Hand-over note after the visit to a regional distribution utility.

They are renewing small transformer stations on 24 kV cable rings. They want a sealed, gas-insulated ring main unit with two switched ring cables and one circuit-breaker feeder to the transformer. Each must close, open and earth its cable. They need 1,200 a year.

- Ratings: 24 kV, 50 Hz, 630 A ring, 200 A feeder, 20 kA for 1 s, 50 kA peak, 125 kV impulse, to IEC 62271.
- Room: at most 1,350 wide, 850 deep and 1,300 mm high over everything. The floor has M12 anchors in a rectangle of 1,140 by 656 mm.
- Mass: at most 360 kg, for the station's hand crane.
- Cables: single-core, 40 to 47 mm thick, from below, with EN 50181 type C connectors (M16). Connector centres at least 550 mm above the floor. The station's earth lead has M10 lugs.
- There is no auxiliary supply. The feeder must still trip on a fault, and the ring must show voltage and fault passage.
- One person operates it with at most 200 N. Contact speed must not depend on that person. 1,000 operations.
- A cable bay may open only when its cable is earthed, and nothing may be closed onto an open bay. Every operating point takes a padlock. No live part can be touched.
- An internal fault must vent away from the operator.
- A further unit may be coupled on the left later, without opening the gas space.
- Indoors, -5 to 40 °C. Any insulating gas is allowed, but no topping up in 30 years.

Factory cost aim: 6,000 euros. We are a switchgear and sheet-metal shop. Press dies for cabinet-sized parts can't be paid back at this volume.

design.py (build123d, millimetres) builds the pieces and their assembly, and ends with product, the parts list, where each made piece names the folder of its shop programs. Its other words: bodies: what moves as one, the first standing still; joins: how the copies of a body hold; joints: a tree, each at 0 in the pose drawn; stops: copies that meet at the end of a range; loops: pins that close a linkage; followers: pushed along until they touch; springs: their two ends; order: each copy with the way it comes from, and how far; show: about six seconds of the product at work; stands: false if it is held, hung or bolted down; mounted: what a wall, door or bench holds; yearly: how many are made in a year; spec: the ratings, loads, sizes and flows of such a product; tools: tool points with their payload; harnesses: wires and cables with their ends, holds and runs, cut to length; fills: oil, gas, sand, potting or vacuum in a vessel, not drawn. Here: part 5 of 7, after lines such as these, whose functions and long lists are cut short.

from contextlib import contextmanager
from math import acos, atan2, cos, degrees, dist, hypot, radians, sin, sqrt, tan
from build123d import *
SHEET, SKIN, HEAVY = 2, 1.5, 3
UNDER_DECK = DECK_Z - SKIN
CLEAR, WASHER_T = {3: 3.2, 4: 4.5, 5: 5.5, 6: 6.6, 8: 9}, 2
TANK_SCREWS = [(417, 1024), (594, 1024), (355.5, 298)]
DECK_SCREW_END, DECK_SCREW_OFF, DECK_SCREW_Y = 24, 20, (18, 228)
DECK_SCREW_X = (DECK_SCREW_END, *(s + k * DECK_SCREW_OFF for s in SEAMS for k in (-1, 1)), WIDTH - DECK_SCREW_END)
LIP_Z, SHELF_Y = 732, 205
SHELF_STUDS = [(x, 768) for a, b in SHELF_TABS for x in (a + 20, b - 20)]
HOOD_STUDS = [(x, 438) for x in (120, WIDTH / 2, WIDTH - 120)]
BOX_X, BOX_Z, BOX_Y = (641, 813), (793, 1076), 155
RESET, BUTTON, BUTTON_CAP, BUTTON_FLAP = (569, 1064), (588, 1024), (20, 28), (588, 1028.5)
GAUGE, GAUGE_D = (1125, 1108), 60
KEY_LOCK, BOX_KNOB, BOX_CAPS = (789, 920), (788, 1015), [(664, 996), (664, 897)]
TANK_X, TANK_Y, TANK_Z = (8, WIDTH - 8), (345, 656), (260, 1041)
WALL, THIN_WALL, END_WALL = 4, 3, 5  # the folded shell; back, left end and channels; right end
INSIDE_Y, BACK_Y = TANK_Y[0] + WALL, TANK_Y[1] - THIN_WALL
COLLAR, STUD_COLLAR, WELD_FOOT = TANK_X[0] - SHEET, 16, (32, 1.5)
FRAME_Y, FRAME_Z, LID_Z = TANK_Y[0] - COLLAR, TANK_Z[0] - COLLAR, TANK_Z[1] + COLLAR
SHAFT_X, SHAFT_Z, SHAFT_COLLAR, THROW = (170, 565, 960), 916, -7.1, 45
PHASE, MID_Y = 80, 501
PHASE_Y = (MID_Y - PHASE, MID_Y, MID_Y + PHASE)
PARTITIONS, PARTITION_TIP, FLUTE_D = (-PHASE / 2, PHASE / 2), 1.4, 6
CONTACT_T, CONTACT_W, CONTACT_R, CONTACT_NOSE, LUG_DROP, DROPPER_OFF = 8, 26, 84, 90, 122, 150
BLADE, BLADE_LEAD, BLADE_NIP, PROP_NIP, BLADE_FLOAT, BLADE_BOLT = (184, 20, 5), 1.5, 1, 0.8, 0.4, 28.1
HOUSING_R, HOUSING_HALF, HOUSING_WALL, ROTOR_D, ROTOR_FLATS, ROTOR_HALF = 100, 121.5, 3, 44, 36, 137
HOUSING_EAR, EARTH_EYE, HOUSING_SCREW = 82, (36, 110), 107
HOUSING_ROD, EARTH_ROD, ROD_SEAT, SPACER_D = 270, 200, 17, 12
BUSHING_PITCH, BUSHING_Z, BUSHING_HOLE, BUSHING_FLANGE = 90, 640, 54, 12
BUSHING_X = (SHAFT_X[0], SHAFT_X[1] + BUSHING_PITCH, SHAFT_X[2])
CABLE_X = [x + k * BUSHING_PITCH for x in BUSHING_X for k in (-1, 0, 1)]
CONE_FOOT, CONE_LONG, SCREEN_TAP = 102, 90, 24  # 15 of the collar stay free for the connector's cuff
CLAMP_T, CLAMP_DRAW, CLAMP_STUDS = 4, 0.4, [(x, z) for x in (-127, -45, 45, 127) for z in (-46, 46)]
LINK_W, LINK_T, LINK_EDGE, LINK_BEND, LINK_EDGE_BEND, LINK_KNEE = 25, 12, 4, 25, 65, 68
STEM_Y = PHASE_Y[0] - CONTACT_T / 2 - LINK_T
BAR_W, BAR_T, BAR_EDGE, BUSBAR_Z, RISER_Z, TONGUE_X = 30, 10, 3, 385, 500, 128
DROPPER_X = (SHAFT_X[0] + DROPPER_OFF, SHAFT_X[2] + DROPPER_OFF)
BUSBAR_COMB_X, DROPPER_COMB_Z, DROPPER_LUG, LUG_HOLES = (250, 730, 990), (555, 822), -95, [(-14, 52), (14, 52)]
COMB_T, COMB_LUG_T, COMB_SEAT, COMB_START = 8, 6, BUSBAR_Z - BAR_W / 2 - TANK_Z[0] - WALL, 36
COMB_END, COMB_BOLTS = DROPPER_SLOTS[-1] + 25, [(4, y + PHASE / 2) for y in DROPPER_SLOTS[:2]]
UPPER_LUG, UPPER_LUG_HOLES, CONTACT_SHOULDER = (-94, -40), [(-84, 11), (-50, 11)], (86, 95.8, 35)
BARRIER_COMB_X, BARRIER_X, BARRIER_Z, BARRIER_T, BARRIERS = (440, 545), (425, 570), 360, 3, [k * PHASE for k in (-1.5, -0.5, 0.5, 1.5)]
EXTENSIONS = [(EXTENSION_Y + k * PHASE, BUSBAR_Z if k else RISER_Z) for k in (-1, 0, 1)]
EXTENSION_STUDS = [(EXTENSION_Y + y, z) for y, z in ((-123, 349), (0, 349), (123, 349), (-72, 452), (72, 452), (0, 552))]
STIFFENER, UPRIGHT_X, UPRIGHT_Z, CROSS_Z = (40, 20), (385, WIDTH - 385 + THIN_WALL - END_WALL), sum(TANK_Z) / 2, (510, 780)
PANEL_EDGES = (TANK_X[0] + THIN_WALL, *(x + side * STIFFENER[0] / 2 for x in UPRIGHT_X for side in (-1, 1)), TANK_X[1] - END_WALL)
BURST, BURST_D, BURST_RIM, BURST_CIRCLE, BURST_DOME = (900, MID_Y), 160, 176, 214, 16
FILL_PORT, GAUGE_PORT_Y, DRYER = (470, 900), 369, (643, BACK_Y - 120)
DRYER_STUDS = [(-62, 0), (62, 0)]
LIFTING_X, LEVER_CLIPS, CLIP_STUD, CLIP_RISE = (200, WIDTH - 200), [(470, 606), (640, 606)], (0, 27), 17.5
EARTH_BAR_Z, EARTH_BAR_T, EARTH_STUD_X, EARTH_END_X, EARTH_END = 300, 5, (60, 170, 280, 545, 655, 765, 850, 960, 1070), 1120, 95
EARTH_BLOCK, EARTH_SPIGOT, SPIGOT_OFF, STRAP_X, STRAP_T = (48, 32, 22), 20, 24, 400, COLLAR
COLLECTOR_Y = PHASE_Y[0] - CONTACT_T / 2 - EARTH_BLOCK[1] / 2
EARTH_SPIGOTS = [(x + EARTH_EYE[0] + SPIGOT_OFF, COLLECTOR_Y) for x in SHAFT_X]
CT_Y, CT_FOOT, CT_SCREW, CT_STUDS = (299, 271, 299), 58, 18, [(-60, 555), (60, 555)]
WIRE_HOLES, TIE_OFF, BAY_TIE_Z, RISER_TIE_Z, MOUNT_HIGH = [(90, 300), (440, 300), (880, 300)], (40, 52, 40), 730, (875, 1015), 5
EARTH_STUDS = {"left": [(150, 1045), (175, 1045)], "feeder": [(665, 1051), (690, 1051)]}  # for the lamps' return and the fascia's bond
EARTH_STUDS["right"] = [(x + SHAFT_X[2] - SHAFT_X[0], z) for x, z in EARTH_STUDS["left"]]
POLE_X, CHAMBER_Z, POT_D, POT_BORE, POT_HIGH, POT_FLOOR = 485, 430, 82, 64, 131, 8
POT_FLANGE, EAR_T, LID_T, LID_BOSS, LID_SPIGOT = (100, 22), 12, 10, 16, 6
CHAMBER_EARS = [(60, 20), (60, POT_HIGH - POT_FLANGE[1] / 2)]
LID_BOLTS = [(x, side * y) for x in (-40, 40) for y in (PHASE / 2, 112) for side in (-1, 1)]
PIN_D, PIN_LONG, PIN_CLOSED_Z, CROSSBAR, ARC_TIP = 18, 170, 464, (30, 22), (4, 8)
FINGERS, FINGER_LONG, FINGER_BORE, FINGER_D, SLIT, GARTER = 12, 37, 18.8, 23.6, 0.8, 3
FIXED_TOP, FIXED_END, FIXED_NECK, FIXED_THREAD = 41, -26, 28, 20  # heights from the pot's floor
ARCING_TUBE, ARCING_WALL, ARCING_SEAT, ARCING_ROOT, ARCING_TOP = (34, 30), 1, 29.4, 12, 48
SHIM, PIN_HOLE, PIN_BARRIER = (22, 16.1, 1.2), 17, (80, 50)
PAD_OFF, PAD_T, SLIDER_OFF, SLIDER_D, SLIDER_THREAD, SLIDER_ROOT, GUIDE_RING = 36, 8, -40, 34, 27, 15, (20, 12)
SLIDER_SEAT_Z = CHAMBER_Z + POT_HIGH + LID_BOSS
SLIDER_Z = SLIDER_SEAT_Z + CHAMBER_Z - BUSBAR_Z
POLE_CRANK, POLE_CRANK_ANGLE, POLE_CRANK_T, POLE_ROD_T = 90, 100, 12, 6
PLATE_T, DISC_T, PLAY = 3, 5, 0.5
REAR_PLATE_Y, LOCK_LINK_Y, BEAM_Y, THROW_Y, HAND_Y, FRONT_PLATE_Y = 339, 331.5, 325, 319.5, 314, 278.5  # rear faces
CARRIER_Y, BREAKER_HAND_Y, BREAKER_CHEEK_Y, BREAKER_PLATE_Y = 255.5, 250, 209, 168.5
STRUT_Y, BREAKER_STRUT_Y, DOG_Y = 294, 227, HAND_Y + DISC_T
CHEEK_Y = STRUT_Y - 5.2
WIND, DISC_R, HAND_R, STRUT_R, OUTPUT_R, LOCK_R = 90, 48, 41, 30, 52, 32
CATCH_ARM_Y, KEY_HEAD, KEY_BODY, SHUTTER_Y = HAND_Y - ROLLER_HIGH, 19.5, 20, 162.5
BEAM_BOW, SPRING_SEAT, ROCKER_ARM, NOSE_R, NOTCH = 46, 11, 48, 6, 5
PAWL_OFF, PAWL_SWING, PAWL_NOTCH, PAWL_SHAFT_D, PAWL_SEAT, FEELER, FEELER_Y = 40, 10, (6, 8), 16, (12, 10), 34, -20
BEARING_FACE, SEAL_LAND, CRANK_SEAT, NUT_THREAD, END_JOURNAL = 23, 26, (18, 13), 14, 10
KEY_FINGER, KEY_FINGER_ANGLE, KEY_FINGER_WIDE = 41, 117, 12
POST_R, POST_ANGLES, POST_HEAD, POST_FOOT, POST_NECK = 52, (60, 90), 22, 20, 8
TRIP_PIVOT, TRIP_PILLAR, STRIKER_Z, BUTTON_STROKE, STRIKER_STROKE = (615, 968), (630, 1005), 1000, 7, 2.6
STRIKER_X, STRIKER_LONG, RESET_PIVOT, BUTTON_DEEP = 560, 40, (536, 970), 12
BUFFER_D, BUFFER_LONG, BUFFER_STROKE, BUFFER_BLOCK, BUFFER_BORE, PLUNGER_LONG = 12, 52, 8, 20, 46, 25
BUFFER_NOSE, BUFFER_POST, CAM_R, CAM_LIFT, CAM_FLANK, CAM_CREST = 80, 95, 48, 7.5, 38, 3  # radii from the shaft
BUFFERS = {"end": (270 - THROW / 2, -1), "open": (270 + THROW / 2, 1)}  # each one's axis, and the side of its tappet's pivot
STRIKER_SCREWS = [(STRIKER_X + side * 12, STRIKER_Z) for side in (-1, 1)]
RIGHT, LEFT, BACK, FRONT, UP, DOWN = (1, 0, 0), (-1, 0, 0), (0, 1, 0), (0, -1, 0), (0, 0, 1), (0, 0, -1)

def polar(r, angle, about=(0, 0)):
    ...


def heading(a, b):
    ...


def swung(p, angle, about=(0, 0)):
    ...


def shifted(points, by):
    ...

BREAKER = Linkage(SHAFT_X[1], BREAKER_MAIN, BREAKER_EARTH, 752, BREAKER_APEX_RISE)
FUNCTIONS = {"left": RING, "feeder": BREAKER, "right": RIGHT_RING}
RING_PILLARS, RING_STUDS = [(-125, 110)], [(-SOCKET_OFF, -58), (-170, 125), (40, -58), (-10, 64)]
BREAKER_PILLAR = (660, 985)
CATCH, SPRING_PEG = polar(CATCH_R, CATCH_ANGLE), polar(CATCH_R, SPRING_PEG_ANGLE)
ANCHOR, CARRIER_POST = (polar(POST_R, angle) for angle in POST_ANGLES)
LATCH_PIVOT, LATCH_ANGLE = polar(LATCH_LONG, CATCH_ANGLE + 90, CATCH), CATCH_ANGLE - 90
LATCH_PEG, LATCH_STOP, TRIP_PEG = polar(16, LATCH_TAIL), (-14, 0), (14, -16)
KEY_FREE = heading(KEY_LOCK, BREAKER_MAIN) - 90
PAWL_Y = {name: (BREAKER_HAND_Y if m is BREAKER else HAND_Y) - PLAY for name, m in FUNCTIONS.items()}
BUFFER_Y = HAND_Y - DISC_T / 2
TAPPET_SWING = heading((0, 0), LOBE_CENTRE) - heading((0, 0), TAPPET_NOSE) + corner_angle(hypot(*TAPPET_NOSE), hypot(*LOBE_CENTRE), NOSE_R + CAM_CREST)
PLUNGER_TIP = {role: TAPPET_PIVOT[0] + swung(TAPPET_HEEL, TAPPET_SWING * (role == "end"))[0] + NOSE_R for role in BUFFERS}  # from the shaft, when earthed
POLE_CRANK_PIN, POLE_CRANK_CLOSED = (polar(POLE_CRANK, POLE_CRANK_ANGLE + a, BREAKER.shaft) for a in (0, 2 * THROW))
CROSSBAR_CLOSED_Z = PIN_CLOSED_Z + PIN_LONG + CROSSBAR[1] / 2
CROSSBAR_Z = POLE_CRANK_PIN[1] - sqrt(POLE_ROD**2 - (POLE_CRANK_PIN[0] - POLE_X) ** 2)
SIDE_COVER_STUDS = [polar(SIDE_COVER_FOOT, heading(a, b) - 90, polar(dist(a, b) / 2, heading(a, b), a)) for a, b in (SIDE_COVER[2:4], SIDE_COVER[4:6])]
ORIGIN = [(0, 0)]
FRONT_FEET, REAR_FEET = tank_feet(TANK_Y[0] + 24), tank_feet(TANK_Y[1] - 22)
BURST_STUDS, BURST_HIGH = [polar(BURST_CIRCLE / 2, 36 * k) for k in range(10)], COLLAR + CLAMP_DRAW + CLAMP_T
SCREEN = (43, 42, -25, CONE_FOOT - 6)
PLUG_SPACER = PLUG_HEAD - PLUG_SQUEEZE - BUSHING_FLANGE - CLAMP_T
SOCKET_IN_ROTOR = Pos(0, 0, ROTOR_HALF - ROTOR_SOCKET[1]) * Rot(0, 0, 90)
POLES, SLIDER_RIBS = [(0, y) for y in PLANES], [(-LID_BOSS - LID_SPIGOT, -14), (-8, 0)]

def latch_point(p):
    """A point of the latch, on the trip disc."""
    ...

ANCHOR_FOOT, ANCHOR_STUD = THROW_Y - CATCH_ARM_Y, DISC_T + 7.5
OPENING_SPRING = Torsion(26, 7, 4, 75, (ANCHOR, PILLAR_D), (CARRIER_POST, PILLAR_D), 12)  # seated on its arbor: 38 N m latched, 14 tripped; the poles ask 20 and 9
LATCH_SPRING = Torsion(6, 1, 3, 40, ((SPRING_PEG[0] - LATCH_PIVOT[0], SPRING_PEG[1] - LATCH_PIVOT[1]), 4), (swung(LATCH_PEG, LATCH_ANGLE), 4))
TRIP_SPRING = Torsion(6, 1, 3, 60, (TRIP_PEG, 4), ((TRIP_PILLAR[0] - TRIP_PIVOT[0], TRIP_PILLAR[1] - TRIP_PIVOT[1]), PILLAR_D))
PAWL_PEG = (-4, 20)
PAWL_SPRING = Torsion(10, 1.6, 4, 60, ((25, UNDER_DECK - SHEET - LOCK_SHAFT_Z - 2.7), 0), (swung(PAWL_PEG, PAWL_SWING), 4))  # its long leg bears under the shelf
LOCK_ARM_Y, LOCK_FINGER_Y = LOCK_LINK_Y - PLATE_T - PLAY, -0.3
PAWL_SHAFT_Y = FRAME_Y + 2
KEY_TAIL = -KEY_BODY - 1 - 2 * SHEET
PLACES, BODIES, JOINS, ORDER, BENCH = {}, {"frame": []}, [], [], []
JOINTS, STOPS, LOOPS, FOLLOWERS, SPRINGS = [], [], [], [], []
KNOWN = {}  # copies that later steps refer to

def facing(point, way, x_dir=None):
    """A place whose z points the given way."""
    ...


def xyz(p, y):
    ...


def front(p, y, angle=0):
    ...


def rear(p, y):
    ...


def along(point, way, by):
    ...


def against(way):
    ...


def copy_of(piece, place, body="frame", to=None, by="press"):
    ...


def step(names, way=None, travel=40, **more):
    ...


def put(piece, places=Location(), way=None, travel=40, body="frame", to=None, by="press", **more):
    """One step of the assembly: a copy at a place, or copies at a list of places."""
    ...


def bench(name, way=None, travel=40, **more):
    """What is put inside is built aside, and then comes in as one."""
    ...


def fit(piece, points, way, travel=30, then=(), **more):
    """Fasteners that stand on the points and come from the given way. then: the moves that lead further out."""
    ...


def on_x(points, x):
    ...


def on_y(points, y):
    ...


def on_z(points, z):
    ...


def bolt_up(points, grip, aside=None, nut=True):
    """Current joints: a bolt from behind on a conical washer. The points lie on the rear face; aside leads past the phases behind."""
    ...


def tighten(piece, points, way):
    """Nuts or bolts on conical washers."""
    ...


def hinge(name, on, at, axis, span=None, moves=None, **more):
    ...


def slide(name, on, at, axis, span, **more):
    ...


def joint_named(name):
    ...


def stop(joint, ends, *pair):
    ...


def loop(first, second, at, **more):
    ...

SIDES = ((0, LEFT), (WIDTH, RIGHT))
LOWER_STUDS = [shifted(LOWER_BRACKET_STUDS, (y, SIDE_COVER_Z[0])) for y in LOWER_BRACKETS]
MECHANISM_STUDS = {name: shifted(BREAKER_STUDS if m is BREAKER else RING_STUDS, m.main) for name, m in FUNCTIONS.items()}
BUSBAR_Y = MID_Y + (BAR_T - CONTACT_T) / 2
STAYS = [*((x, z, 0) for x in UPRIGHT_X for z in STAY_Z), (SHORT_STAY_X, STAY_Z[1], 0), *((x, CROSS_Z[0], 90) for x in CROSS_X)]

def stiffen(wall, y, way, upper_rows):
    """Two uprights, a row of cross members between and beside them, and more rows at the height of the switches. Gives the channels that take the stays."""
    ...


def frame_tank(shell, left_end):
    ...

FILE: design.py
def weld_tank():
    shell = put("Tank shell")
    welded = {"to": shell, "by": "weld"}
    left = put("Extension end", Pos(TANK_X[0], 0, 0), LEFT, **welded)
    right = put("Tank end", Pos(PANEL_EDGES[-1], 0, 0), RIGHT, **welded)
    frame_tank(shell, left)
    KNOWN["feedthroughs"] = fit("Feedthrough", [(x, TANK_Y[0], SHAFT_Z) for x in SHAFT_X], FRONT, **welded)
    bosses = [(x + side * HOUSING_EAR, SHAFT_Z + HOUSING_EAR) for x in SHAFT_X for side in (-1, 1)]
    put("Earth block", [Pos(*p, TANK_Z[1] - WALL) for p in EARTH_SPIGOTS], DOWN, to=shell, by="solder")  # silver-brazed by torch
    fit("Weld boss", on_y(bosses + BREAKER_EARS, INSIDE_Y), BACK, **welded)
    put("Comb lug", [facing((x, BUSBAR_Y, TANK_Z[0] + WALL), LEFT, FRONT) for x in BUSBAR_COMB_X + BARRIER_COMB_X], UP, **welded)
    put("Comb lug", [Pos(x + DROPPER_LUG, INSIDE_Y, DROPPER_COMB_Z[0] + COMB_T) for x in DROPPER_X], BACK, **welded)
    put("Upper lug", [Pos(x, INSIDE_Y, DROPPER_COMB_Z[1] + COMB_T) for x in DROPPER_X], BACK, **welded)
    fit("Short collar stud", on_z(shifted(DRYER_STUDS, DRYER), TANK_Z[0] + WALL), UP, **welded)
    put("Lifting lug", [facing((x, MID_Y, TANK_Z[1]), RIGHT) for x in LIFTING_X], UP, **welded)
    port = Pos(GAUGE[0], GAUGE_PORT_Y, TANK_Z[1])
    put("Gauge pipe", port, UP, to=put("Gauge boss", port, UP, **welded), by="weld")
    put("Fill valve", front(FILL_PORT, TANK_Y[0]), FRONT, **welded)
    fit("Clamp stud", on_y([p for x in BUSHING_X for p in shifted(CLAMP_STUDS, (x, BUSHING_Z))], TANK_Y[0]), FRONT, **welded)
    fit("Short collar stud", on_y(SHELF_STUDS + shifted(CT_STUDS, (BUSHING_X[1], 0)), TANK_Y[0]), FRONT, **welded)
    fit("Short collar stud", on_y(sum(MECHANISM_STUDS.values(), []), TANK_Y[0]), FRONT, **welded)
    fit("Long collar stud", [(x, TANK_Y[0], EARTH_BAR_Z) for x in EARTH_STUD_X], FRONT, **welded)
    fit("Strap stud", [(STRAP_X, TANK_Y[0], EARTH_BAR_Z)], FRONT, **welded)
    fit("Long collar stud", [(STRAP_X, COLLECTOR_Y, TANK_Z[1])], UP, **welded)
    fit("Short collar stud", on_z(FRONT_FEET + REAR_FEET + shifted(BURST_STUDS, BURST), TANK_Z[0]), DOWN, **welded)
    fit("Short collar stud", on_z(HOOD_STUDS + shifted(LEVER_CLIPS, CLIP_STUD), TANK_Z[1]), UP, **welded)
    fit("Weld stud", on_x(EXTENSION_STUDS, TANK_X[0]), LEFT, to=left, by="weld")
    fit("Long collar stud", on_x([*SIDE_COVER_STUDS, *(pair[0] for pair in LOWER_STUDS)], TANK_X[0]), LEFT, to=left, by="weld")
    fit("Short collar stud", on_x([pair[1] for pair in LOWER_STUDS], TANK_X[0]), LEFT, to=left, by="weld")
    for wall, x, (_, way) in zip((left, right), TANK_X, SIDES):
        fit("Weld nut", on_x(TANK_SCREWS, x), way, to=wall, by="weld")


def fit_bushings():
    for k, x in enumerate(CABLE_X, 1):
        place = front((x, BUSHING_Z), TANK_Y[0])
        with bench(f"cable bushing {k}", FRONT, 80):
            stem = put("Bushing stem", place)
            screen = put("Bushing screen", place * Pos(0, 0, SCREEN[2]), BACK, 170)
            terminal = put("Screen terminal", Pos(x, TANK_Y[0] - SCREEN_TAP, BUSHING_Z + SCREEN[0] / 2), UP, to=screen, by="solder")
            body = put("Cable bushing", place, FRONT, 260)
            JOINS.extend([body, insert, "overmould"] for insert in (stem, screen, terminal))
            put("Bushing seal", place * Pos(0, 0, 1.55), BACK, 80)
    clamp_y = TANK_Y[0] - BUSHING_FLANGE
    put("Bushing clamp", [front((x, BUSHING_Z), clamp_y) for x in BUSHING_X], FRONT, 200)
    fit("Nut M8", on_y([p for x in BUSHING_X for p in shifted(CLAMP_STUDS, (x, BUSHING_Z))], clamp_y - CLAMP_T), FRONT)
    for k, p in enumerate(EXTENSIONS, 1):
        place = facing((TANK_X[0], *p), LEFT, FRONT if k == 2 else BACK)
        with bench(f"extension bushing {k}", LEFT, 150):
            stem = put("Extension stem", place)
            body = put("Extension bushing", place, LEFT, 60, to=stem, by="overmould")
            put("Bushing seal", place * Pos(0, 0, 1.55), RIGHT, 150)
            put("Extension plug", place, LEFT, 80, to=body)
    clamp_x = TANK_X[0] - BUSHING_FLANGE - CLAMP_T
    put("Extension clamp", Pos(clamp_x, 0, 0), LEFT)
    fit("Spacer nut", on_x(EXTENSION_STUDS, clamp_x), LEFT)
    put("Plug plate", Pos(clamp_x - PLUG_SPACER - HEAVY, 0, 0), LEFT)
    fit("Nut M8", on_x(EXTENSION_STUDS, clamp_x - PLUG_SPACER - HEAVY), LEFT)
    for piece, drop in (("Burst gasket", -0.2), ("Bursting disc", 1.6), ("Burst ring", 0)):
        put(piece, facing((*BURST, TANK_Z[0] - drop), DOWN), DOWN)
    fit("Nut M8", on_z(shifted(BURST_STUDS, BURST), TANK_Z[0] - BURST_HIGH), DOWN)

def fit_shafts():
    for (name, m), housing in zip(FUNCTIONS.items(), KNOWN["feedthroughs"]):
        body = f"{name} shaft"
        shaft = KNOWN[body] = put("Drive shaft", front(m.shaft, TANK_Y[0]), BACK, 100, body)
        for depth in (0.5, 7.5):
            put("Shaft seal", front(m.shaft, TANK_Y[0] - depth), FRONT, 90, to=housing)
        seat = front(m.shaft, TANK_Y[0] - BEARING_FACE + 7)
        step([copy_of("Bearing outer", seat, to=housing, by="glue"), copy_of("Bearing inner", seat, body, shaft)], FRONT, 90)  # with retaining compound
        put("Crank spacer", rear(m.shaft, HAND_Y), FRONT, 90, body)
        hinge(body, "frame", xyz(m.shaft, TANK_Y[0] - 20), FRONT)


def rotary_switch(name, contact, breaks_load=False):
    """Rotor, blades and fixed contacts between the two halves of a housing."""
    centre, body = FUNCTIONS[name].shaft, f"{name} shaft"
    socket = put("Rotor socket", front(centre, MID_Y) * SOCKET_IN_ROTOR, body=body, to=KNOWN[body])
    rotor = put("Rotor", front(centre, MID_Y), body=body, to=socket, by="overmould", in_place="poured")
    bolts, half = shifted([(0, -BLADE_BOLT), (0, BLADE_BOLT)], centre), CONTACT_T / 2
    for k, y in enumerate(PHASE_Y, 1):
        with bench(f"{name} blades {k}", UP, 130):
            put("Blade", front(centre, y - half), body=body)
            put("Blade prop", front(centre, y), BACK, body=body)
            put("Blade", rear(centre, y + half), BACK, body=body)
        put("Blade spacer", [front(bolts[0], y + half - BLADE_NIP / 2)], RIGHT, 30, body)
        put("Blade spacer", [front(bolts[1], y + half - BLADE_NIP / 2)], LEFT, 30, body)
    for bolt, out in zip(bolts, ([(0, 0, -90)], [(0, 0, 90)])):
        for y in PHASE_Y[::-1]:
            fit("Blade bolt", on_y([bolt], y - half - BLADE[2]), FRONT, 36, out, body=body)
        fit("Blade spring", [xyz(bolt, y + half + BLADE[2]) for y in PHASE_Y], BACK, 20, out, body=body)
        fit("Blade nut", [xyz(bolt, y + half + BLADE[2] + 10) for y in PHASE_Y], BACK, 10, out, body=body)
    planes = [front(centre, y + CONTACT_T / 2) for y in PHASE_Y]
    put("Earth contact", planes, UP, 30)
    with bench(f"{name} left half", LEFT, 220):
        first = put("Switch housing", front(centre, MID_Y) * Rot(0, 180, 0))
        put(contact, planes, RIGHT, 120)
        if breaks_load:
            put("Lower baffle", [front(centre, y, 180) for y in PHASE_Y], RIGHT, 60, to=first, by="glue")
    with bench(f"{name} right half", RIGHT, 120):
        second = put("Switch housing", front(centre, MID_Y))
        if breaks_load:
            put("Bus contact", planes, LEFT, 170, to=second)
            put("Upper baffle", [front(centre, y) for y in PHASE_Y], LEFT, 60, to=second, by="glue")
    screws = [(MID_Y + y, SHAFT_Z + side * HOUSING_SCREW) for y in PARTITIONS for side in (-1, 1)]
    fit("Polyamide screw", on_x(screws, centre[0] - HOUSING_WALL), LEFT)
    fit("Polyamide nut", on_x(screws, centre[0] + HOUSING_WALL), RIGHT)
    return rotor


def hang_switch(name, build):
    """The housing hangs on two steel tubes, which pass through its ears and alone take the rods' pull. A third rod, in copper spacers, is the star point of the earth contacts."""
    centre, face = FUNCTIONS[name].shaft, MID_Y - HOUSING_HALF
    ears, eye = shifted([(-HOUSING_EAR, HOUSING_EAR), (HOUSING_EAR, HOUSING_EAR)], centre), shifted([EARTH_EYE], centre)[0]
    with bench(f"{name} switch", BACK, 320):
        build(name)
    put("Housing spacer", [rear(p, face) for p in ears], BACK, 280)
    put("Earth spacer", [rear(eye, y + CONTACT_T / 2) for y in PHASE_Y[:2]], RIGHT, 30)
    fit("Housing rod", on_y(ears, face + HOUSING_ROD - ROD_SEAT), BACK, 280)
    fit("Earth rod", on_y([eye], PHASE_Y[0] - CONTACT_T / 2 + EARTH_ROD - ROD_SEAT), BACK, 280)
    tighten("Nut M8", on_y(ears, MID_Y + HOUSING_HALF) + on_y([eye], PHASE_Y[2] + CONTACT_T / 2), BACK)


def ring_switch(name):
    rotary_switch(name, "Cable contact", breaks_load=True)


BREAKER_EARS = [(POLE_X + side * x, CHAMBER_Z + z) for side in (-1, 1) for x, z in CHAMBER_EARS]


def breaker_poles():
    floor, roof = CHAMBER_Z + POT_FLOOR, CHAMBER_Z + POT_HIGH
    tip_z, poles = CROSSBAR_Z - CROSSBAR[1] / 2 - PIN_LONG, shifted(POLES, (POLE_X, MID_Y))
    at, groove, inserts = lambda z: [Pos(*p, z) for p in poles], 2 + GARTER / 2, []
    for k, place in enumerate(at(floor), 1):
        with bench(f"fixed contact {k}", DOWN, 100):
            contact = put("Fixed contact", place)
            put("Arc collar", place, UP, 50)
            put("Garter spring", place * Pos(0, 0, FIXED_TOP - groove), UP, to=contact, by="snap")
            with bench(f"arcing contact {k}", UP, 50):  # the coil's ends are laser-welded, so that no heat reaches spring or insulation
                arcing = put("Arcing contact", place)
                put("Arcing garter", place * Pos(0, 0, ARCING_TOP - 1 - GARTER / 2), UP, to=arcing, by="snap")
                with bench(f"arc runner {k}", UP, 50):
                    core = put("Arc core", place, to=arcing)
                    put("Arc runner", place, UP, to=core, by="solder")  # brazed by torch
                coil = put("Arc coil", place, DOWN, 50, to=core, by="glue")
                ring = put("Coil ring", place, DOWN, 50, to=contact)
        JOINS.extend([coil, end, "weld"] for end in (ring, arcing))
        inserts += [contact, ring, core, coil]
    block = put("Pole block", Pos(POLE_X, MID_Y, CHAMBER_Z), in_place="poured")
    JOINS.extend([block, insert, "overmould"] for insert in inserts)
    put("Breaker pad", at(CHAMBER_Z), DOWN)
    fit("Exhaust cap", on_z(poles, CHAMBER_Z - PAD_T), DOWN)
    with bench("pole lid", UP):
        sliders = put("Sliding contact", at(SLIDER_SEAT_Z))
        lid = put("Pole lid", Pos(POLE_X, MID_Y, roof), UP, 80, to=block, by="glue")
        for slider, place in zip(sliders, at(SLIDER_SEAT_Z)):
            JOINS.append([lid, slider, "overmould"])
            put("Guide ring", place, DOWN, 50, to=slider, by="snap")
            put("Pin shield", place * Pos(0, 0, SLIDER_RIBS[0][0]), DOWN, to=slider)
    bolts = shifted(LID_BOLTS, (POLE_X, MID_Y))
    fit("Lid bolt", on_z(bolts, roof + LID_T), UP, 50)
    for row, out in ((bolts[:4], -60), (bolts[4:], 60)):
        fit("Chamber nut", on_z(row, roof - POT_FLANGE[1]), DOWN, 20, [(out, 0, 0)])
    put("Slider pad", [place * Rot(0, 180, 0) for place in at(SLIDER_SEAT_Z)], UP, 60)
    fit("Slider nut", on_z(poles, SLIDER_SEAT_Z + PAD_T), UP, 50)
    for k, (slider, place) in enumerate(zip(sliders, at(0)), 1):
        put("Garter spring", place * Pos(0, 0, SLIDER_SEAT_Z + SLIDER_ROOT + FINGER_LONG - groove), UP, to=slider, by="snap")
        with bench(f"moving contact {k}", UP, 60):
            pin = put("Moving pin", place * Pos(0, 0, tip_z), body="breaker pins")
            put("Arc tip", place * Pos(0, 0, tip_z), DOWN, body="breaker pins", to=pin, by="solder")  # brazed by torch
    fit("Pin shim", on_z(poles, tip_z + PIN_LONG - SHIM[2]), UP, 40, body="breaker pins")
    crossbar = put("Crossbar", Pos(POLE_X, MID_Y, CROSSBAR_Z), UP, 50, "breaker pins")
    fit("Pin nut", on_z(poles, CROSSBAR_Z + CROSSBAR[1] / 2), UP, body="breaker pins")
    put("Pin barrier", [front((POLE_X, CROSSBAR_Z), MID_Y + y + BARRIER_T / 2) for y in PARTITIONS], UP, 30, "breaker pins", crossbar, "glue")


def breaker_switch(name):
    """The earthing blades and the cranks of the breaker's pins share one rotor."""
    rotor = rotary_switch(name, "Feeder contact")
    with bench("breaker poles", DOWN, 200):
        breaker_poles()
    bolt_up([(POLE_X + SLIDER_OFF, y + CONTACT_T / 2, SLIDER_Z) for y in PHASE_Y], CONTACT_T + BAR_T)
    foot = (POLE_X, CROSSBAR_Z)
    slide("breaker pins", "frame", (POLE_X, MID_Y, SLIDER_Z), DOWN, [0, CROSSBAR_Z - CROSSBAR_CLOSED_Z])
    for end, side, way in (("front", -1, FRONT), ("rear", 1, BACK)):
        y, rod = MID_Y + side * ROTOR_HALF, f"{end} pole rod"
        crank = put("Pole crank", front(BREAKER.shaft, y + POLE_CRANK_T * (side < 0)), way, 30, "feeder shaft", rotor, "glue")  # the flats drive it
        put("Pole rod", front(POLE_CRANK_PIN, y + side * PLAY + POLE_ROD_T * (side > 0), heading(POLE_CRANK_PIN, foot)), way, 30, rod)
        fit("Rod pin", on_y([POLE_CRANK_PIN], y), way, body="feeder shaft", to=crank, by="glue")
        fit("Rod pin", on_y([foot], y), way, body="breaker pins", to="Crossbar-1", by="glue")
        hinge(rod, "feeder shaft", xyz(POLE_CRANK_PIN, y + side * 3), FRONT)
        loop(rod, "breaker pins", xyz(foot, y + side * 3))


def bolt_chambers():
    """The rods pass close by all three phases, so they, their spacers and their nuts insulate."""
    face = MID_Y - HOUSING_HALF
    for ears, way in ((BREAKER_EARS[:2], LEFT), (BREAKER_EARS[2:], RIGHT)):
        put("Chamber spacer", [rear(p, face + EAR_T) for p in ears], way, 22)
    fit("Chamber rod", on_y(BREAKER_EARS, face + HOUSING_ROD - ROD_SEAT), BACK, 280)
    fit("Chamber nut", on_y(BREAKER_EARS, MID_Y + HOUSING_HALF), BACK)


def brace_bars():
    floor, (low, high), out = TANK_Z[0] + WALL, DROPPER_COMB_Z, (0, 320, 0)
    at_droppers = lambda points, off=0: [p for x in DROPPER_X for p in shifted(points, (x + off, INSIDE_Y))]
    for piece, places in (("Busbar comb", BUSBAR_COMB_X), ("Barrier comb", BARRIER_COMB_X)):
        put(piece, [facing((x, BUSBAR_Y, floor), RIGHT) for x in places], path=[(12, 0, 0), (0, 0, -32), out])
        fit("Bolt M6x16", [(x + COMB_T, *p) for x in places for p in shifted(LUG_HOLES, (BUSBAR_Y, floor))], RIGHT)
    barriers = put("Phase barrier", [front((0, 0), BUSBAR_Y + y + BARRIER_T / 2) for y in BARRIERS], path=[(140, 0, 0), (0, 0, -64), out])
    JOINS.extend([barrier, f"Barrier comb-{k}", "glue"] for barrier in barriers for k in (1, 2))
    put("Dropper comb", [Pos(*p, low) for p in at_droppers(ORIGIN)], path=[(-35, 0, 0), out])
    fit("Bolt M6x16", on_z(at_droppers(LUG_HOLES, DROPPER_LUG), low), DOWN, 20, [out])
    put("Upper comb", [Pos(*p, high) for p in at_droppers(ORIGIN)], path=[(-31, 0, 0), (0, 0, -14), out])
    fit("Bolt M6x16", on_z(at_droppers(UPPER_LUG_HOLES), high), DOWN, 70, [(-45, 0, 0), out])
    for z in DROPPER_COMB_Z:
        put("Comb keeper", [Pos(*p, z - COMB_T) for p in at_droppers(ORIGIN)], path=[(22, 0, 0), out])
        fit("Comb bolt", on_z(at_droppers(COMB_BOLTS), z + COMB_T), UP, 30, [(24, 0, 0), out])
        fit("Chamber nut", on_z(at_droppers(COMB_BOLTS), z - COMB_T), DOWN, 12, [(24, 0, 0), out])


def fill_tank():
    for name, build in zip(FUNCTIONS, (ring_switch, breaker_switch, ring_switch)):
        hang_switch(name, build)
    bolt_chambers()
    lug_z, laps = SHAFT_Z - LUG_DROP, [y - CONTACT_T / 2 for y in PHASE_Y]
    for piece, k in (("Front link", 1), ("Middle link", 0), ("Rear link", -1)):
        stems = [(x + k * BUSHING_PITCH, BUSHING_Z) for x in BUSHING_X]
        put(piece, [Pos(*xyz(p, STEM_Y + LINK_T / 2)) for p in stems], path=[(35, 0, 0), (0, 0, -35), (0, 280, 0)])
        bolt_up(on_y(stems, STEM_Y + LINK_T), LINK_T, nut=False)
        bolt_up([(x + min(k, 0) * BUSHING_PITCH, laps[1 - k] + CONTACT_T, lug_z) for x in BUSHING_X], CONTACT_T + LINK_T, (35, 0, -35))
    for k, y in enumerate(laps):
        put("Dropper", [front((x, BUSBAR_Z), y, 90) for x in DROPPER_X], path=[(32, 0, 0), (0, 280, 0)])
        bolt_up([(x, y + CONTACT_T, SHAFT_Z) for x in DROPPER_X], CONTACT_T + BAR_T, (0, 0, 35))
        if k == 1:
            put("Riser", front((TONGUE_X, BUSBAR_Z), y, 90), path=[(40, 0, 0), (0, 200, 0)])
            bolt_up([(TONGUE_X, y, RISER_Z)], 2 * BAR_T, (0, 0, 40))
        put("Busbar", front((TONGUE_X, BUSBAR_Z), y + BAR_T), path=[(0, 0, -40), (0, 280, 0)])
        bolt_up([(x, y + BAR_T, BUSBAR_Z) for x in (TONGUE_X, *DROPPER_X)], 2 * BAR_T, (0, 0, -40))
        bolt_up([(POLE_X + PAD_OFF, y + BAR_T, BUSBAR_Z)], BAR_T + PAD_T, (0, 0, -40))
    brace_bars()
    floor = TANK_Z[0] + WALL
    put("Dryer bag", Pos(*DRYER, floor), BACK, 200)
    put("Dryer holder", Pos(*DRYER, floor), path=[(0, 0, 28), (0, 200, 0)])
    fit("Nut M8", on_z(shifted(DRYER_STUDS, DRYER), floor + COLLAR + 1), UP)
    with bench("tank back", BACK):
        back = put("Tank back", front((0, 0), TANK_Y[1]))
        stiffen(back, BACK_Y, FRONT, CROSS_Z[1:])
    JOINS.extend([back, wall, "weld"] for wall in ("Tank shell-1", "Extension end-1", "Tank end-1"))
    washers = put("Stay washer", [front((x, z), TANK_Y[1] + THIN_WALL, angle) for x, z, angle in STAYS], BACK, to=back, by="weld")
    JOINS.extend([washer, stay, "weld"] for washer, stay in zip(washers, KNOWN["stays"]))


def fit_earth_bars():
    """Earth-fault current stays in copper from the star points to the station's lead."""
    top = TANK_Z[1] + STRAP_T
    put("Earth collector", Pos(0, COLLECTOR_Y, top), UP)
    put("Earth strap", Pos(STRAP_X, 0, 0), FRONT, 90)
    tighten("Bolt M8x20", on_z(EARTH_SPIGOTS, top + STRAP_T), UP)
    tighten("Nut M8", [(STRAP_X, COLLECTOR_Y, top + 2 * STRAP_T)], UP)
    put("Earth bar", front((0, EARTH_BAR_Z), FRAME_Y), FRONT)
    tighten("Nut M8", [(x, FRAME_Y - EARTH_BAR_T, EARTH_BAR_Z) for x in (*EARTH_STUD_X, STRAP_X)], FRONT)


# ---------------------------------------------------------------- mechanisms
PILLAR_FOOT = REAR_PLATE_Y - PLATE_T


def fit_buffers(name, crank):
    """One brakes the shaft as it comes to earthed or closed, the other as it comes to open from either side. Their return springs keep the tappets on the cam."""
    m = FUNCTIONS[name]
    for (role, (angle, side)), pivot in zip(BUFFERS.items(), m.tappets):
        lever, body, way, swing = f"{name} {role} tappet", f"{name} {role} buffer", xyz(polar(1, angle), 0), TAPPET_SWING * (role == "end")
        lift, place = PLUNGER_TIP[role] - PLUNGER_TIP["open"], lambda r: facing(along(xyz(m.shaft, BUFFER_Y), way, r), way, BACK)
        axis = FRONT if side > 0 else BACK
        tappet = put("Buffer tappet", facing(xyz(pivot, BUFFER_Y + side * DISC_T / 2), axis, way) * Rot(0, 0, swing), FRONT, 60, lever)
        put("Clip 8", front(pivot, HAND_Y - DISC_T - 0.22), LEFT, 16)
        seats = place(PLUNGER_TIP[role] + PLUNGER_LONG), place(BUFFER_NOSE + BUFFER_BORE)
        plunger, spring = copy_of("Buffer plunger", place(PLUNGER_TIP[role]), body), copy_of(f"{role.title()} buffer spring", seats[0])
        step([copy_of("Buffer case", place(BUFFER_NOSE)), plunger, spring], way, 50)
        SPRINGS.append({"copy": spring, "from": ["frame", tuple(seats[1].position)], "to": [body, tuple(seats[0].position)]})
        put("Buffer nut", place(BUFFER_POST + BUFFER_BLOCK / 2), way, 30)
        hinge(lever, "frame", xyz(pivot, BUFFER_Y), axis, [-swing, TAPPET_SWING + 0.5 - swing])
        slide(body, "frame", tuple(place(BUFFER_NOSE).position), way, [-lift, BUFFER_STROKE - lift])
        FOLLOWERS.append({"joint": lever, "between": [tappet, crank], "toward": -1})
        FOLLOWERS.append({"joint": body, "between": [plunger, tappet], "toward": -1})


def rear_plate(name, kind, pillars):
    """pillars: piece and place of each; their copies come back by place."""
    m = FUNCTIONS[name]
    with bench(f"{name} rear plate", FRONT, 100):
        plate = put(f"{kind} rear plate", front(m.main, REAR_PLATE_Y))
        fit("Short hub bush" if m is BREAKER else "Hub bush", on_y([m.main], REAR_PLATE_Y), FRONT, to=plate)
        fit("Hub bush", on_y([m.earth], REAR_PLATE_Y), FRONT, to=plate)
        KNOWN[f"{name} earth studs"] = put("Earth stud", [front(p, REAR_PLATE_Y) for p in EARTH_STUDS[name]], BACK, to=plate)
        posts = {p: put(piece, front(p, PILLAR_FOOT), FRONT) for piece, p in [*pillars, *(("Pivot pillar", p) for p in m.tappets)]}
        posts |= {p: put("Buffer block", front(p, PILLAR_FOOT, angle), FRONT) for p, (angle, _) in zip(m.buffers, BUFFERS.values())}
        fit("Screw M6x12", on_y(posts, REAR_PLATE_Y), BACK)
        if m is BREAKER:
            axis = HAND_Y - DISC_T / 2
            step([copy_of("Striker case", front((STRIKER_X, STRIKER_Z), axis)), copy_of("Striker pin", facing((STRIKER_X, axis, STRIKER_Z), RIGHT), "striker")], FRONT)
            fit("Screw M4x8", on_y(STRIKER_SCREWS, REAR_PLATE_Y), BACK)
    fit("Nut M8", on_y(MECHANISM_STUDS[name], PILLAR_FOOT), FRONT)
    return posts


def trip_wheel():
    """The trip disc with its bearing and the opening spring's post."""
    m, face = BREAKER, THROW_Y - DISC_T
    with bench("trip disc", FRONT):
        disc = put("Trip disc", front(m.main, THROW_Y, m.tilt), body="trip")
        put("Trip sleeve", front(m.main, THROW_Y), BACK, body="trip")
        put("Sleeve nut", front(m.main, face), FRONT, body="trip")
        put("Anchor post", front(m.at(*ANCHOR), face), FRONT, body="trip")
        put("Post nut", rear(m.at(*ANCHOR), THROW_Y), BACK, body="trip")
    return disc


def linkage(name, kind):
    """The discs that the springs throw, the beam that adds their throws, and the links to the shaft and to the cover's lock."""
    m = FUNCTIONS[name]
    earth, beam, link, shaft, lock = (f"{name} {part}" for part in ("earth disc", "beam", "drive link", "shaft", "lock link"))
    output = "trip" if m is BREAKER else f"{name} main disc"
    with bench(f"{name} linkage", FRONT, 170):
        bow = put(f"{kind} beam", front(m.beam[0], BEAM_Y, heading(*m.beam)), body=beam)
        fit("Link bush", on_y([m.beam[0], m.apex], BEAM_Y), FRONT, body=beam, to=bow)
        lower = trip_wheel() if m is BREAKER else put("Throw disc", front(m.main, THROW_Y, m.tilt), FRONT, body=output)
        put("Link pin", rear(m.beam[0], THROW_Y), BACK, body=output, to=lower)
        upper = put("Feeder earth disc" if m is BREAKER else "Throw disc", front(m.earth, THROW_Y, m.earth_throw), FRONT, body=earth)
        put("Link pin", rear(m.beam[1], THROW_Y), BACK, body=earth, to=upper)
        bar = put(f"{kind} drive link", front(m.apex, THROW_Y, heading(m.apex, m.crank)), FRONT, body=link)
        put("Link pin", rear(m.apex, THROW_Y), BACK, body=link, to=bar)
        put("Link bush", front(m.crank, THROW_Y), FRONT, body=link, to=bar)
        crank = put(f"{kind} crank", front(m.shaft, HAND_Y), FRONT, body=shaft)
        put("Link pin", rear(m.crank, HAND_Y), BACK, body=shaft, to=crank)
        put("Lock pin", rear(m.lock_link[0], THROW_Y), BACK, body=earth, to=upper)
        put(f"{kind} lock link", front(m.lock_link[0], LOCK_LINK_Y, heading(*m.lock_link)), BACK, body=lock)
        put("Clip 6", rear(m.lock_link[0], LOCK_LINK_Y + 0.12), LEFT, 12, earth)
    put("Flange nut", front(m.shaft, HAND_Y - DISC_T), FRONT, 60, shaft)
    fit_buffers(name, crank)
    throw_hinge(name, "earth", THROW_Y)
    hinge(beam, output, xyz(m.beam[0], BEAM_Y), FRONT)
    loop(beam, earth, xyz(m.beam[1], BEAM_Y), type="slot", along=xyz(polar(1, heading(*m.beam)), 0))
    hinge(link, beam, xyz(m.apex, BEAM_Y), FRONT)
    loop(link, shaft, xyz(m.crank, THROW_Y))
    return lower, upper


def strut(name, pieces, y):
    m, (sleeve, rod) = FUNCTIONS[name], (f"{name} strut {part}" for part in ("sleeve", "rod"))
    way, (foot, head) = xyz(polar(1, heading(*m.strut)), 0), on_y(m.strut, y)
    across = xyz(polar(1, heading(*m.strut) - 90), 0)
    with bench(f"{name} strut", BACK if m is BREAKER else FRONT, 120):
        guide = put(pieces[0], facing(foot, way, across), body=sleeve)
        spring = put(pieces[1], facing(along(foot, way, SPRING_SEAT), way, across), way, 100, sleeve, guide)
        put(pieces[2], facing(head, against(way), across), way, 100, rod)
    hinge(sleeve, f"{name} main", foot, FRONT)
    slide(rod, sleeve, along(foot, way, 50), way, [-20, 9])
    loop(rod, f"{name} earth", head)
    SPRINGS.append({"copy": spring, "from": [sleeve, along(foot, way, SPRING_SEAT)], "to": [rod, along(head, way, -SPRING_SEAT)]})


def rocker_on(name, y):
    m = FUNCTIONS[name]
    put("Clip 10" if m is BREAKER else "Clip 8", front(m.rocker, y - DISC_T - 0.22, 180), RIGHT, 22 if m is BREAKER else 16)
    hinge(f"{name} rocker", "frame", xyz(m.rocker, y), BACK, [0, 6.5])


def set_to(name, earth, main):
    """A function's joints with each socket at one end of its travel: (0, 0) earthed, (1, 0) open, (1, 1) closed. What stays put is named first."""
    ends = {f"{name} {role} {part}": end * swing for part, swing in (("throw", THROW), ("wind", WIND)) for role, end in (("earth", earth), ("main", main))}
    return ({"trip": 0} if FUNCTIONS[name] is BREAKER else {}) | dict(sorted(ends.items(), key=lambda pair: pair[1] > 0))


def but(joint, values):
    return {name: value for name, value in values.items() if name != joint}


def throw_hinge(name, role, y):
    """Earthed is 0: the earth socket turns anticlockwise to open, and then the main socket clockwise to close."""
    joint, is_main = f"{name} {role} throw", role == "main"
    hinge(joint, "frame", xyz(getattr(FUNCTIONS[name], role), y), BACK if is_main else FRONT, [0, THROW], f"{name} {role} disc", after=but(joint, set_to(name, is_main, 0)))


def hand_drive(name, posts, hands, pins, thrown, lever, dogged):
    """The hand only winds the spring. Under ten degrees past dead centre the spring runs the socket on, ahead of the lever; only then does its pin reach the slot's end and throw the disc."""
    m = FUNCTIONS[name]
    for role, pin, disc, post in zip(("main", "earth"), pins, thrown, m.stops):
        body, is_main = f"{name} {role}", role == "main"
        joint = f"{body} wind"
        hinge(joint, f"{body} disc", xyz(getattr(m, role), THROW_Y), BACK if is_main else FRONT, [0, WIND], body, after=but(joint, set_to(name, is_main, 0)), holds_by="hand")
        joint_named(f"{body} throw")["holds_by"] = [disc, posts[post]]  # the strut, past dead centre, presses the disc on its stop
        stop(joint, (0, WIND), pin, disc)
        stop(f"{body} throw", (0, THROW), disc, posts[post])
    KNOWN[f"{name} hand disc"] = hands[0]
    FOLLOWERS.append({"joint": f"{name} rocker", "between": [lever, hands[0], dogged], "toward": -1})


def sockets(name):
    m = FUNCTIONS[name]
    return (f"{name} main", m.main, m.tilt, m.strut[0]), (f"{name} earth", m.earth, m.earth_hand, m.strut[1])


def ring_mechanism(name):
    m, hubs, hands, pins = FUNCTIONS[name], [], [], []
    posts = rear_plate(name, "Ring", [*(("Pillar", p) for p in m.stops + shifted(RING_PILLARS, m.main)), ("Rocker pillar", m.rocker)])
    throw_hinge(name, "main", THROW_Y)
    thrown = linkage(name, "Ring")
    lever = put("Ring rocker", front(m.rocker, DOG_Y, m.tilt), FRONT, 100, f"{name} rocker")
    rocker_on(name, HAND_Y)
    with bench(f"{name} hubs", FRONT, 80):
        for body, centre, angle, pin in sockets(name):
            hubs.append(put("Ring hub", front(centre, REAR_PLATE_Y, angle), FRONT if hubs else None, body=body))
            hands.append(put("Hand disc", front(centre, HAND_Y, angle), BACK, 40, body, hubs[-1]))
            pins.append(put("Strut pin", front(pin, HAND_Y), FRONT, 60, body, hands[-1]))
        strut(name, ("Strut sleeve", "Strut spring", "Strut rod"), STRUT_Y)
        for (body, centre, angle, _), hub, pin in zip(sockets(name), hubs, pins):
            JOINS.append([pin, put("Pin cheek", front(centre, CHEEK_Y, angle), FRONT, 40, body, hub), "press"])
    hand_drive(name, posts, hands, pins, thrown, lever, thrown[0])
    KNOWN[f"{name} pillars"] = list(posts)


def torsion_spring(piece, spring, place, bodies, path=((0, -160, 0),), **more):
    copy = put(piece, place, body=bodies[0], path=path, **more)
    rear_tip, front_tip = (tuple((place * Pos(*tip)).position) for tip in spring.tips)
    SPRINGS.append({"copy": copy, "from": [bodies[0], rear_tip], "to": [bodies[1], front_tip]})


def trip_gear(posts, disc):
    """The latch ties the trip disc to the carrier against the opening spring. Button or striker lifts it through the trip lever; the socket, turned back to its stop, relatches it."""
    m, closed = BREAKER, but("trip", set_to("feeder", 1, 1))
    face, pivot = THROW_Y - DISC_T, m.at(*LATCH_PIVOT)
    put("Long peg", front(m.at(*SPRING_PEG), THROW_Y), FRONT, body="trip", to=disc)
    peg = put("Peg", front(m.at(*latch_point(LATCH_STOP)), THROW_Y), FRONT, body="trip", to=disc)
    latch = put("Latch", front(pivot, HAND_Y, m.tilt + LATCH_ANGLE), FRONT, body="latch")
    put("Peg", front(m.at(*latch_point(LATCH_PEG)), HAND_Y), FRONT, body="latch", to=latch)
    put("Latch pin", front(pivot, face), FRONT, body="trip", to=disc)
    torsion_spring("Latch spring", LATCH_SPRING, front(pivot, HAND_Y - DISC_T - 0.8, m.tilt), ("trip", "latch"))
    cage = "feeder main disc"
    with bench("carrier"):
        carrier = put("Carrier disc", front(m.main, CARRIER_Y, m.tilt), body=cage)
        put("Carrier post", rear(m.at(*CARRIER_POST), CARRIER_Y), BACK, body=cage, to=carrier)
        torsion_spring("Opening spring", OPENING_SPRING, front(m.main, CATCH_ARM_Y - DISC_T - 0.4 - OPENING_SPRING.wire / 2, m.tilt), ("trip", cage),
                       path=[(0, 60, 0)], turn={"at": xyz(m.main, CARRIER_Y), "axis": FRONT, "angle": 15})
        arbor = put("Spring arbor", front(m.main, CATCH_ARM_Y, m.tilt), BACK, 60, cage, carrier)
        with bench("catch arm", BACK):
            put("Catch arm", front(m.main, CATCH_ARM_Y, m.tilt), body=cage, to=arbor)
            catch = put("Catch roller", front(m.at(*CATCH), CATCH_ARM_Y), BACK, body=cage)
            put("Blade nut", front(m.at(*CATCH), CATCH_ARM_Y - DISC_T), FRONT, body=cage)
    lever = copy_of("Breaker rocker", front(m.rocker, DOG_Y, m.tilt), "feeder rocker")
    step(["@carrier", lever], FRONT, 160)  # the carrier lies between head and dog, so the two go on together
    for piece, under in (("Wide washer", 0), ("Screw M6x12", WASHER_T)):
        fit(piece, on_y([m.at(*ANCHOR)], face - ANCHOR_FOOT - POST_NECK - under), FRONT, 14, [(60, 0, 0), (0, -160, 0)], body="trip")
    rod = put("Push rod", front(BUTTON, FRONT_PLATE_Y), FRONT, 80, "trip button")
    hinge("latch", "trip", xyz(pivot, HAND_Y), FRONT, [0, 18])
    hinge("trip lever", "frame", xyz(TRIP_PIVOT, HAND_Y), BACK, [0, 6])
    hinge("reset lever", "frame", xyz(RESET_PIVOT, HAND_Y), FRONT, [0, 8])
    slide("trip button", "frame", xyz(BUTTON, FRONT_PLATE_Y), BACK, [0, BUTTON_STROKE])
    slide("striker", "frame", (STRIKER_X + 10, HAND_Y - DISC_T / 2, STRIKER_Z), RIGHT, [0, STRIKER_STROKE])
    joint_named("trip").update(after={**closed, "trip button": BUTTON_STROKE}, holds_by=[latch, catch])  # the striker frees it as the button does
    stop("trip", (0, THROW), disc, posts[m.stops[0]])
    stop("trip button", [0], rod, "Trip plate-1")
    stop("trip button", [BUTTON_STROKE], "Trip button-1", "Trip plate-1")
    FOLLOWERS.append({"joint": "trip lever", "between": ["Trip lever-1", rod, "Striker pin-1"], "toward": -1})
    FOLLOWERS.append({"joint": "reset lever", "between": ["Reset lever-1", "Breaker crank-1", "Striker case-1"], "toward": -1})
    FOLLOWERS.append({"joint": "latch", "between": [latch, peg, catch, "Trip lever-1"], "toward": -1})
    return carrier, lever


def breaker_mechanism(name):
    m, hands, pins = BREAKER, [], []
    posts = rear_plate(name, "Breaker", [*(("Long pillar", p) for p in (*m.stops, BREAKER_PILLAR)), ("Long pivot pillar", m.rocker),
                                         ("Pillar", TRIP_PILLAR), ("Pivot pillar", TRIP_PIVOT), ("Pivot pillar", RESET_PIVOT)])
    throw_hinge(name, "main", CARRIER_Y)
    hinge("trip", "feeder main disc", xyz(m.main, THROW_Y), FRONT, [0, THROW])
    trip_disc, earth_disc = linkage(name, "Breaker")
    lever = put("Trip lever", front(TRIP_PIVOT, HAND_Y), FRONT, 60, "trip lever")
    put("Peg", front(shifted([TRIP_PEG], TRIP_PIVOT)[0], HAND_Y), FRONT, body="trip lever", to=lever)
    put("Clip 8", front(TRIP_PIVOT, HAND_Y - DISC_T - 0.22), LEFT, 16)
    torsion_spring("Trip spring", TRIP_SPRING, front(TRIP_PIVOT, HAND_Y - DISC_T - 2), ("trip lever", "frame"))
    put("Reset lever", front(RESET_PIVOT, HAND_Y), FRONT, 60, "reset lever")
    put("Clip 8", front(RESET_PIVOT, HAND_Y - DISC_T - 0.22), LEFT, 16)
    carrier, lever = trip_gear(posts, trip_disc)
    rocker_on(name, BREAKER_HAND_Y)
    with bench("breaker hubs", FRONT, 190):
        hubs = []
        for body, centre, angle, pin in sockets(name):
            hubs.append(put("Breaker hub" if hubs else "Breaker main hub", front(centre, REAR_PLATE_Y, angle), FRONT if hubs else None, body=body))
            cheek = put("Key disc" if centre == m.main else "Hand disc", front(centre, BREAKER_CHEEK_Y, angle), BACK, 140, body, hubs[-1])
            put("Cheek spacer", rear(centre, BREAKER_CHEEK_Y), BACK, 140, body)
            pins.append(put("Breaker strut pin", front(pin, BREAKER_HAND_Y), BACK, 140, body, cheek))
            put("Eye spacer", rear(pin, BREAKER_CHEEK_Y), BACK, 140, body)
        strut(name, ("Breaker strut sleeve", "Breaker strut spring", "Breaker strut rod"), BREAKER_STRUT_Y)
        for (body, centre, angle, pin), hub, copy in zip(sockets(name), hubs, pins):
            put("Eye spacer", front(pin, BREAKER_HAND_Y - DISC_T), BACK, 140, body)
            hands.append(put("Hand disc", front(centre, BREAKER_HAND_Y, angle), BACK, 140, body, hub))
            JOINS.append([copy, hands[-1], "press"])
        put("Earth hub spacer", rear(m.earth, BREAKER_HAND_Y), BACK, 100, "feeder earth")
        with bench("earth driver", BACK):
            driver = put("Hand disc", front(m.earth, HAND_Y, m.earth_hand), body="feeder earth", to=hubs[1])
            pins[1] = put("Drive pin", front(m.strut[1], HAND_Y), FRONT, 40, "feeder earth", driver)
    hand_drive(name, posts, hands, pins, (carrier, earth_disc), lever, trip_disc)
    put("Trip plate", front(m.main, FRONT_PLATE_Y), FRONT)
    fit("Screw M6x12", on_y([TRIP_PIVOT, RESET_PIVOT, TRIP_PILLAR, *m.tappets, *m.buffers], FRONT_PLATE_Y - PLATE_T), FRONT)
    seat = FRONT_PLATE_Y - PLATE_T
    spring = put("Button spring", front(BUTTON, seat), FRONT)
    put("Trip button", front(BUTTON, seat - BUTTON_STROKE), FRONT, 30, "trip button", "Push rod-1")
    SPRINGS.append({"copy": spring, "from": ["frame", xyz(BUTTON, seat)], "to": ["trip button", xyz(BUTTON, seat - BUTTON_STROKE - BUTTON_DEEP)]})
    KNOWN[f"{name} pillars"] = [*m.stops, m.rocker, BREAKER_PILLAR]


def fit_key_lock():
    tail = BOX_Y - KEY_TAIL
    step([copy_of("Key lock", front(KEY_LOCK, BOX_Y)), copy_of("Key barrel", front(KEY_LOCK, BOX_Y, KEY_FREE), "key")], FRONT)
    fit("Key lock nut", on_y([KEY_LOCK], BOX_Y + SKIN), BACK)
    put("Key cam", front(KEY_LOCK, tail - SHEET, KEY_FREE), BACK, 20, "key")
    put("Key finger", front(KEY_LOCK, tail, KEY_FINGER_ANGLE), BACK, 20, "key")
    fit("Screw M4x8", on_y([KEY_LOCK], tail), BACK, body="key")
    hinge("key", "frame", xyz(KEY_LOCK, BOX_Y), FRONT, [0, 90], holds_by=["Key lock-1", "Key barrel-1"], after={"feeder main throw": 0, "feeder main wind": 0})

def fit_pawl(name):
    m, y, body = FUNCTIONS[name], PAWL_Y[name], f"{name} pawl"
    lean = m.tilt + PAWL_SWING
    pawl = put("Breaker pawl" if m is BREAKER else "Ring pawl", front(m.pawl_shaft, y, lean), xyz(polar(1, lean - 90), 0), m.pawl, body)
    put("Long peg", front(shifted([swung(PAWL_PEG, PAWL_SWING)], m.pawl_shaft)[0], y), BACK, 19, body, pawl)
    put("Pawl spacer", rear(m.pawl_shaft, y) if m is BREAKER else front(m.pawl_shaft, y - DISC_T), DOWN, body=body)
    torsion_spring("Pawl spring", PAWL_SPRING, front(m.pawl_shaft, y - DISC_T - 2), ("frame", body), path=[(0, -20 if m is BREAKER else -66, 0), (0, 0, -60)])
    put("Flange nut", rear(m.pawl_shaft, PAWL_Y["left"]), DOWN, body=body)
    put("Pawl shaft", front(m.pawl_shaft, PAWL_SHAFT_Y), FRONT, 140, body)
    hinge(body, "frame", xyz(m.pawl_shaft, SHELF_Y), BACK, [0, PAWL_SWING])
    stop(body, [PAWL_SWING], pawl, KNOWN[f"{name} hand disc"])


def fit_shelf():
    """The shelf comes with the shafts that lock the covers and those that feel for them."""
    with bench("shelf", FRONT, 60):
        shelf = put("Mechanism shelf")
        fit("Clinch nut M6", [(x, DECK_SCREW_Y[1], UNDER_DECK - SHEET) for x in DECK_SCREW_X], DOWN, to=shelf)
        fit("Wire grommet", on_z(WIRE_HOLES, UNDER_DECK - SHEET), UP)
        for name, m in FUNCTIONS.items():
            fit_pawl(name)
            body = f"{name} lock shaft"
            put("Lock shaft", front(m.lock_shaft, LOCK_ARM_Y), FRONT, 140, body)
            arm = put("Lock arm", front(m.lock_shaft, LOCK_ARM_Y), BACK, 40, body)
            put("Screw M4x8", rear(m.lock_shaft, LOCK_ARM_Y), BACK, 40, body)
            put("Arm pin", rear(m.lock_link[1], LOCK_ARM_Y - DISC_T), BACK, 40, body, arm)
            hinge(body, "frame", xyz(m.lock_shaft, SHELF_Y), FRONT)
            hinge(f"{name} lock link", body, xyz(m.lock_link[1], LOCK_LINK_Y), FRONT)
            loop(f"{name} lock link", f"{name} earth disc", xyz(m.lock_link[0], LOCK_LINK_Y))
    fit("Nut M8", on_y(SHELF_STUDS, FRAME_Y - SHEET), FRONT, 14, [(0, 0, -50), (0, -370, 0)])
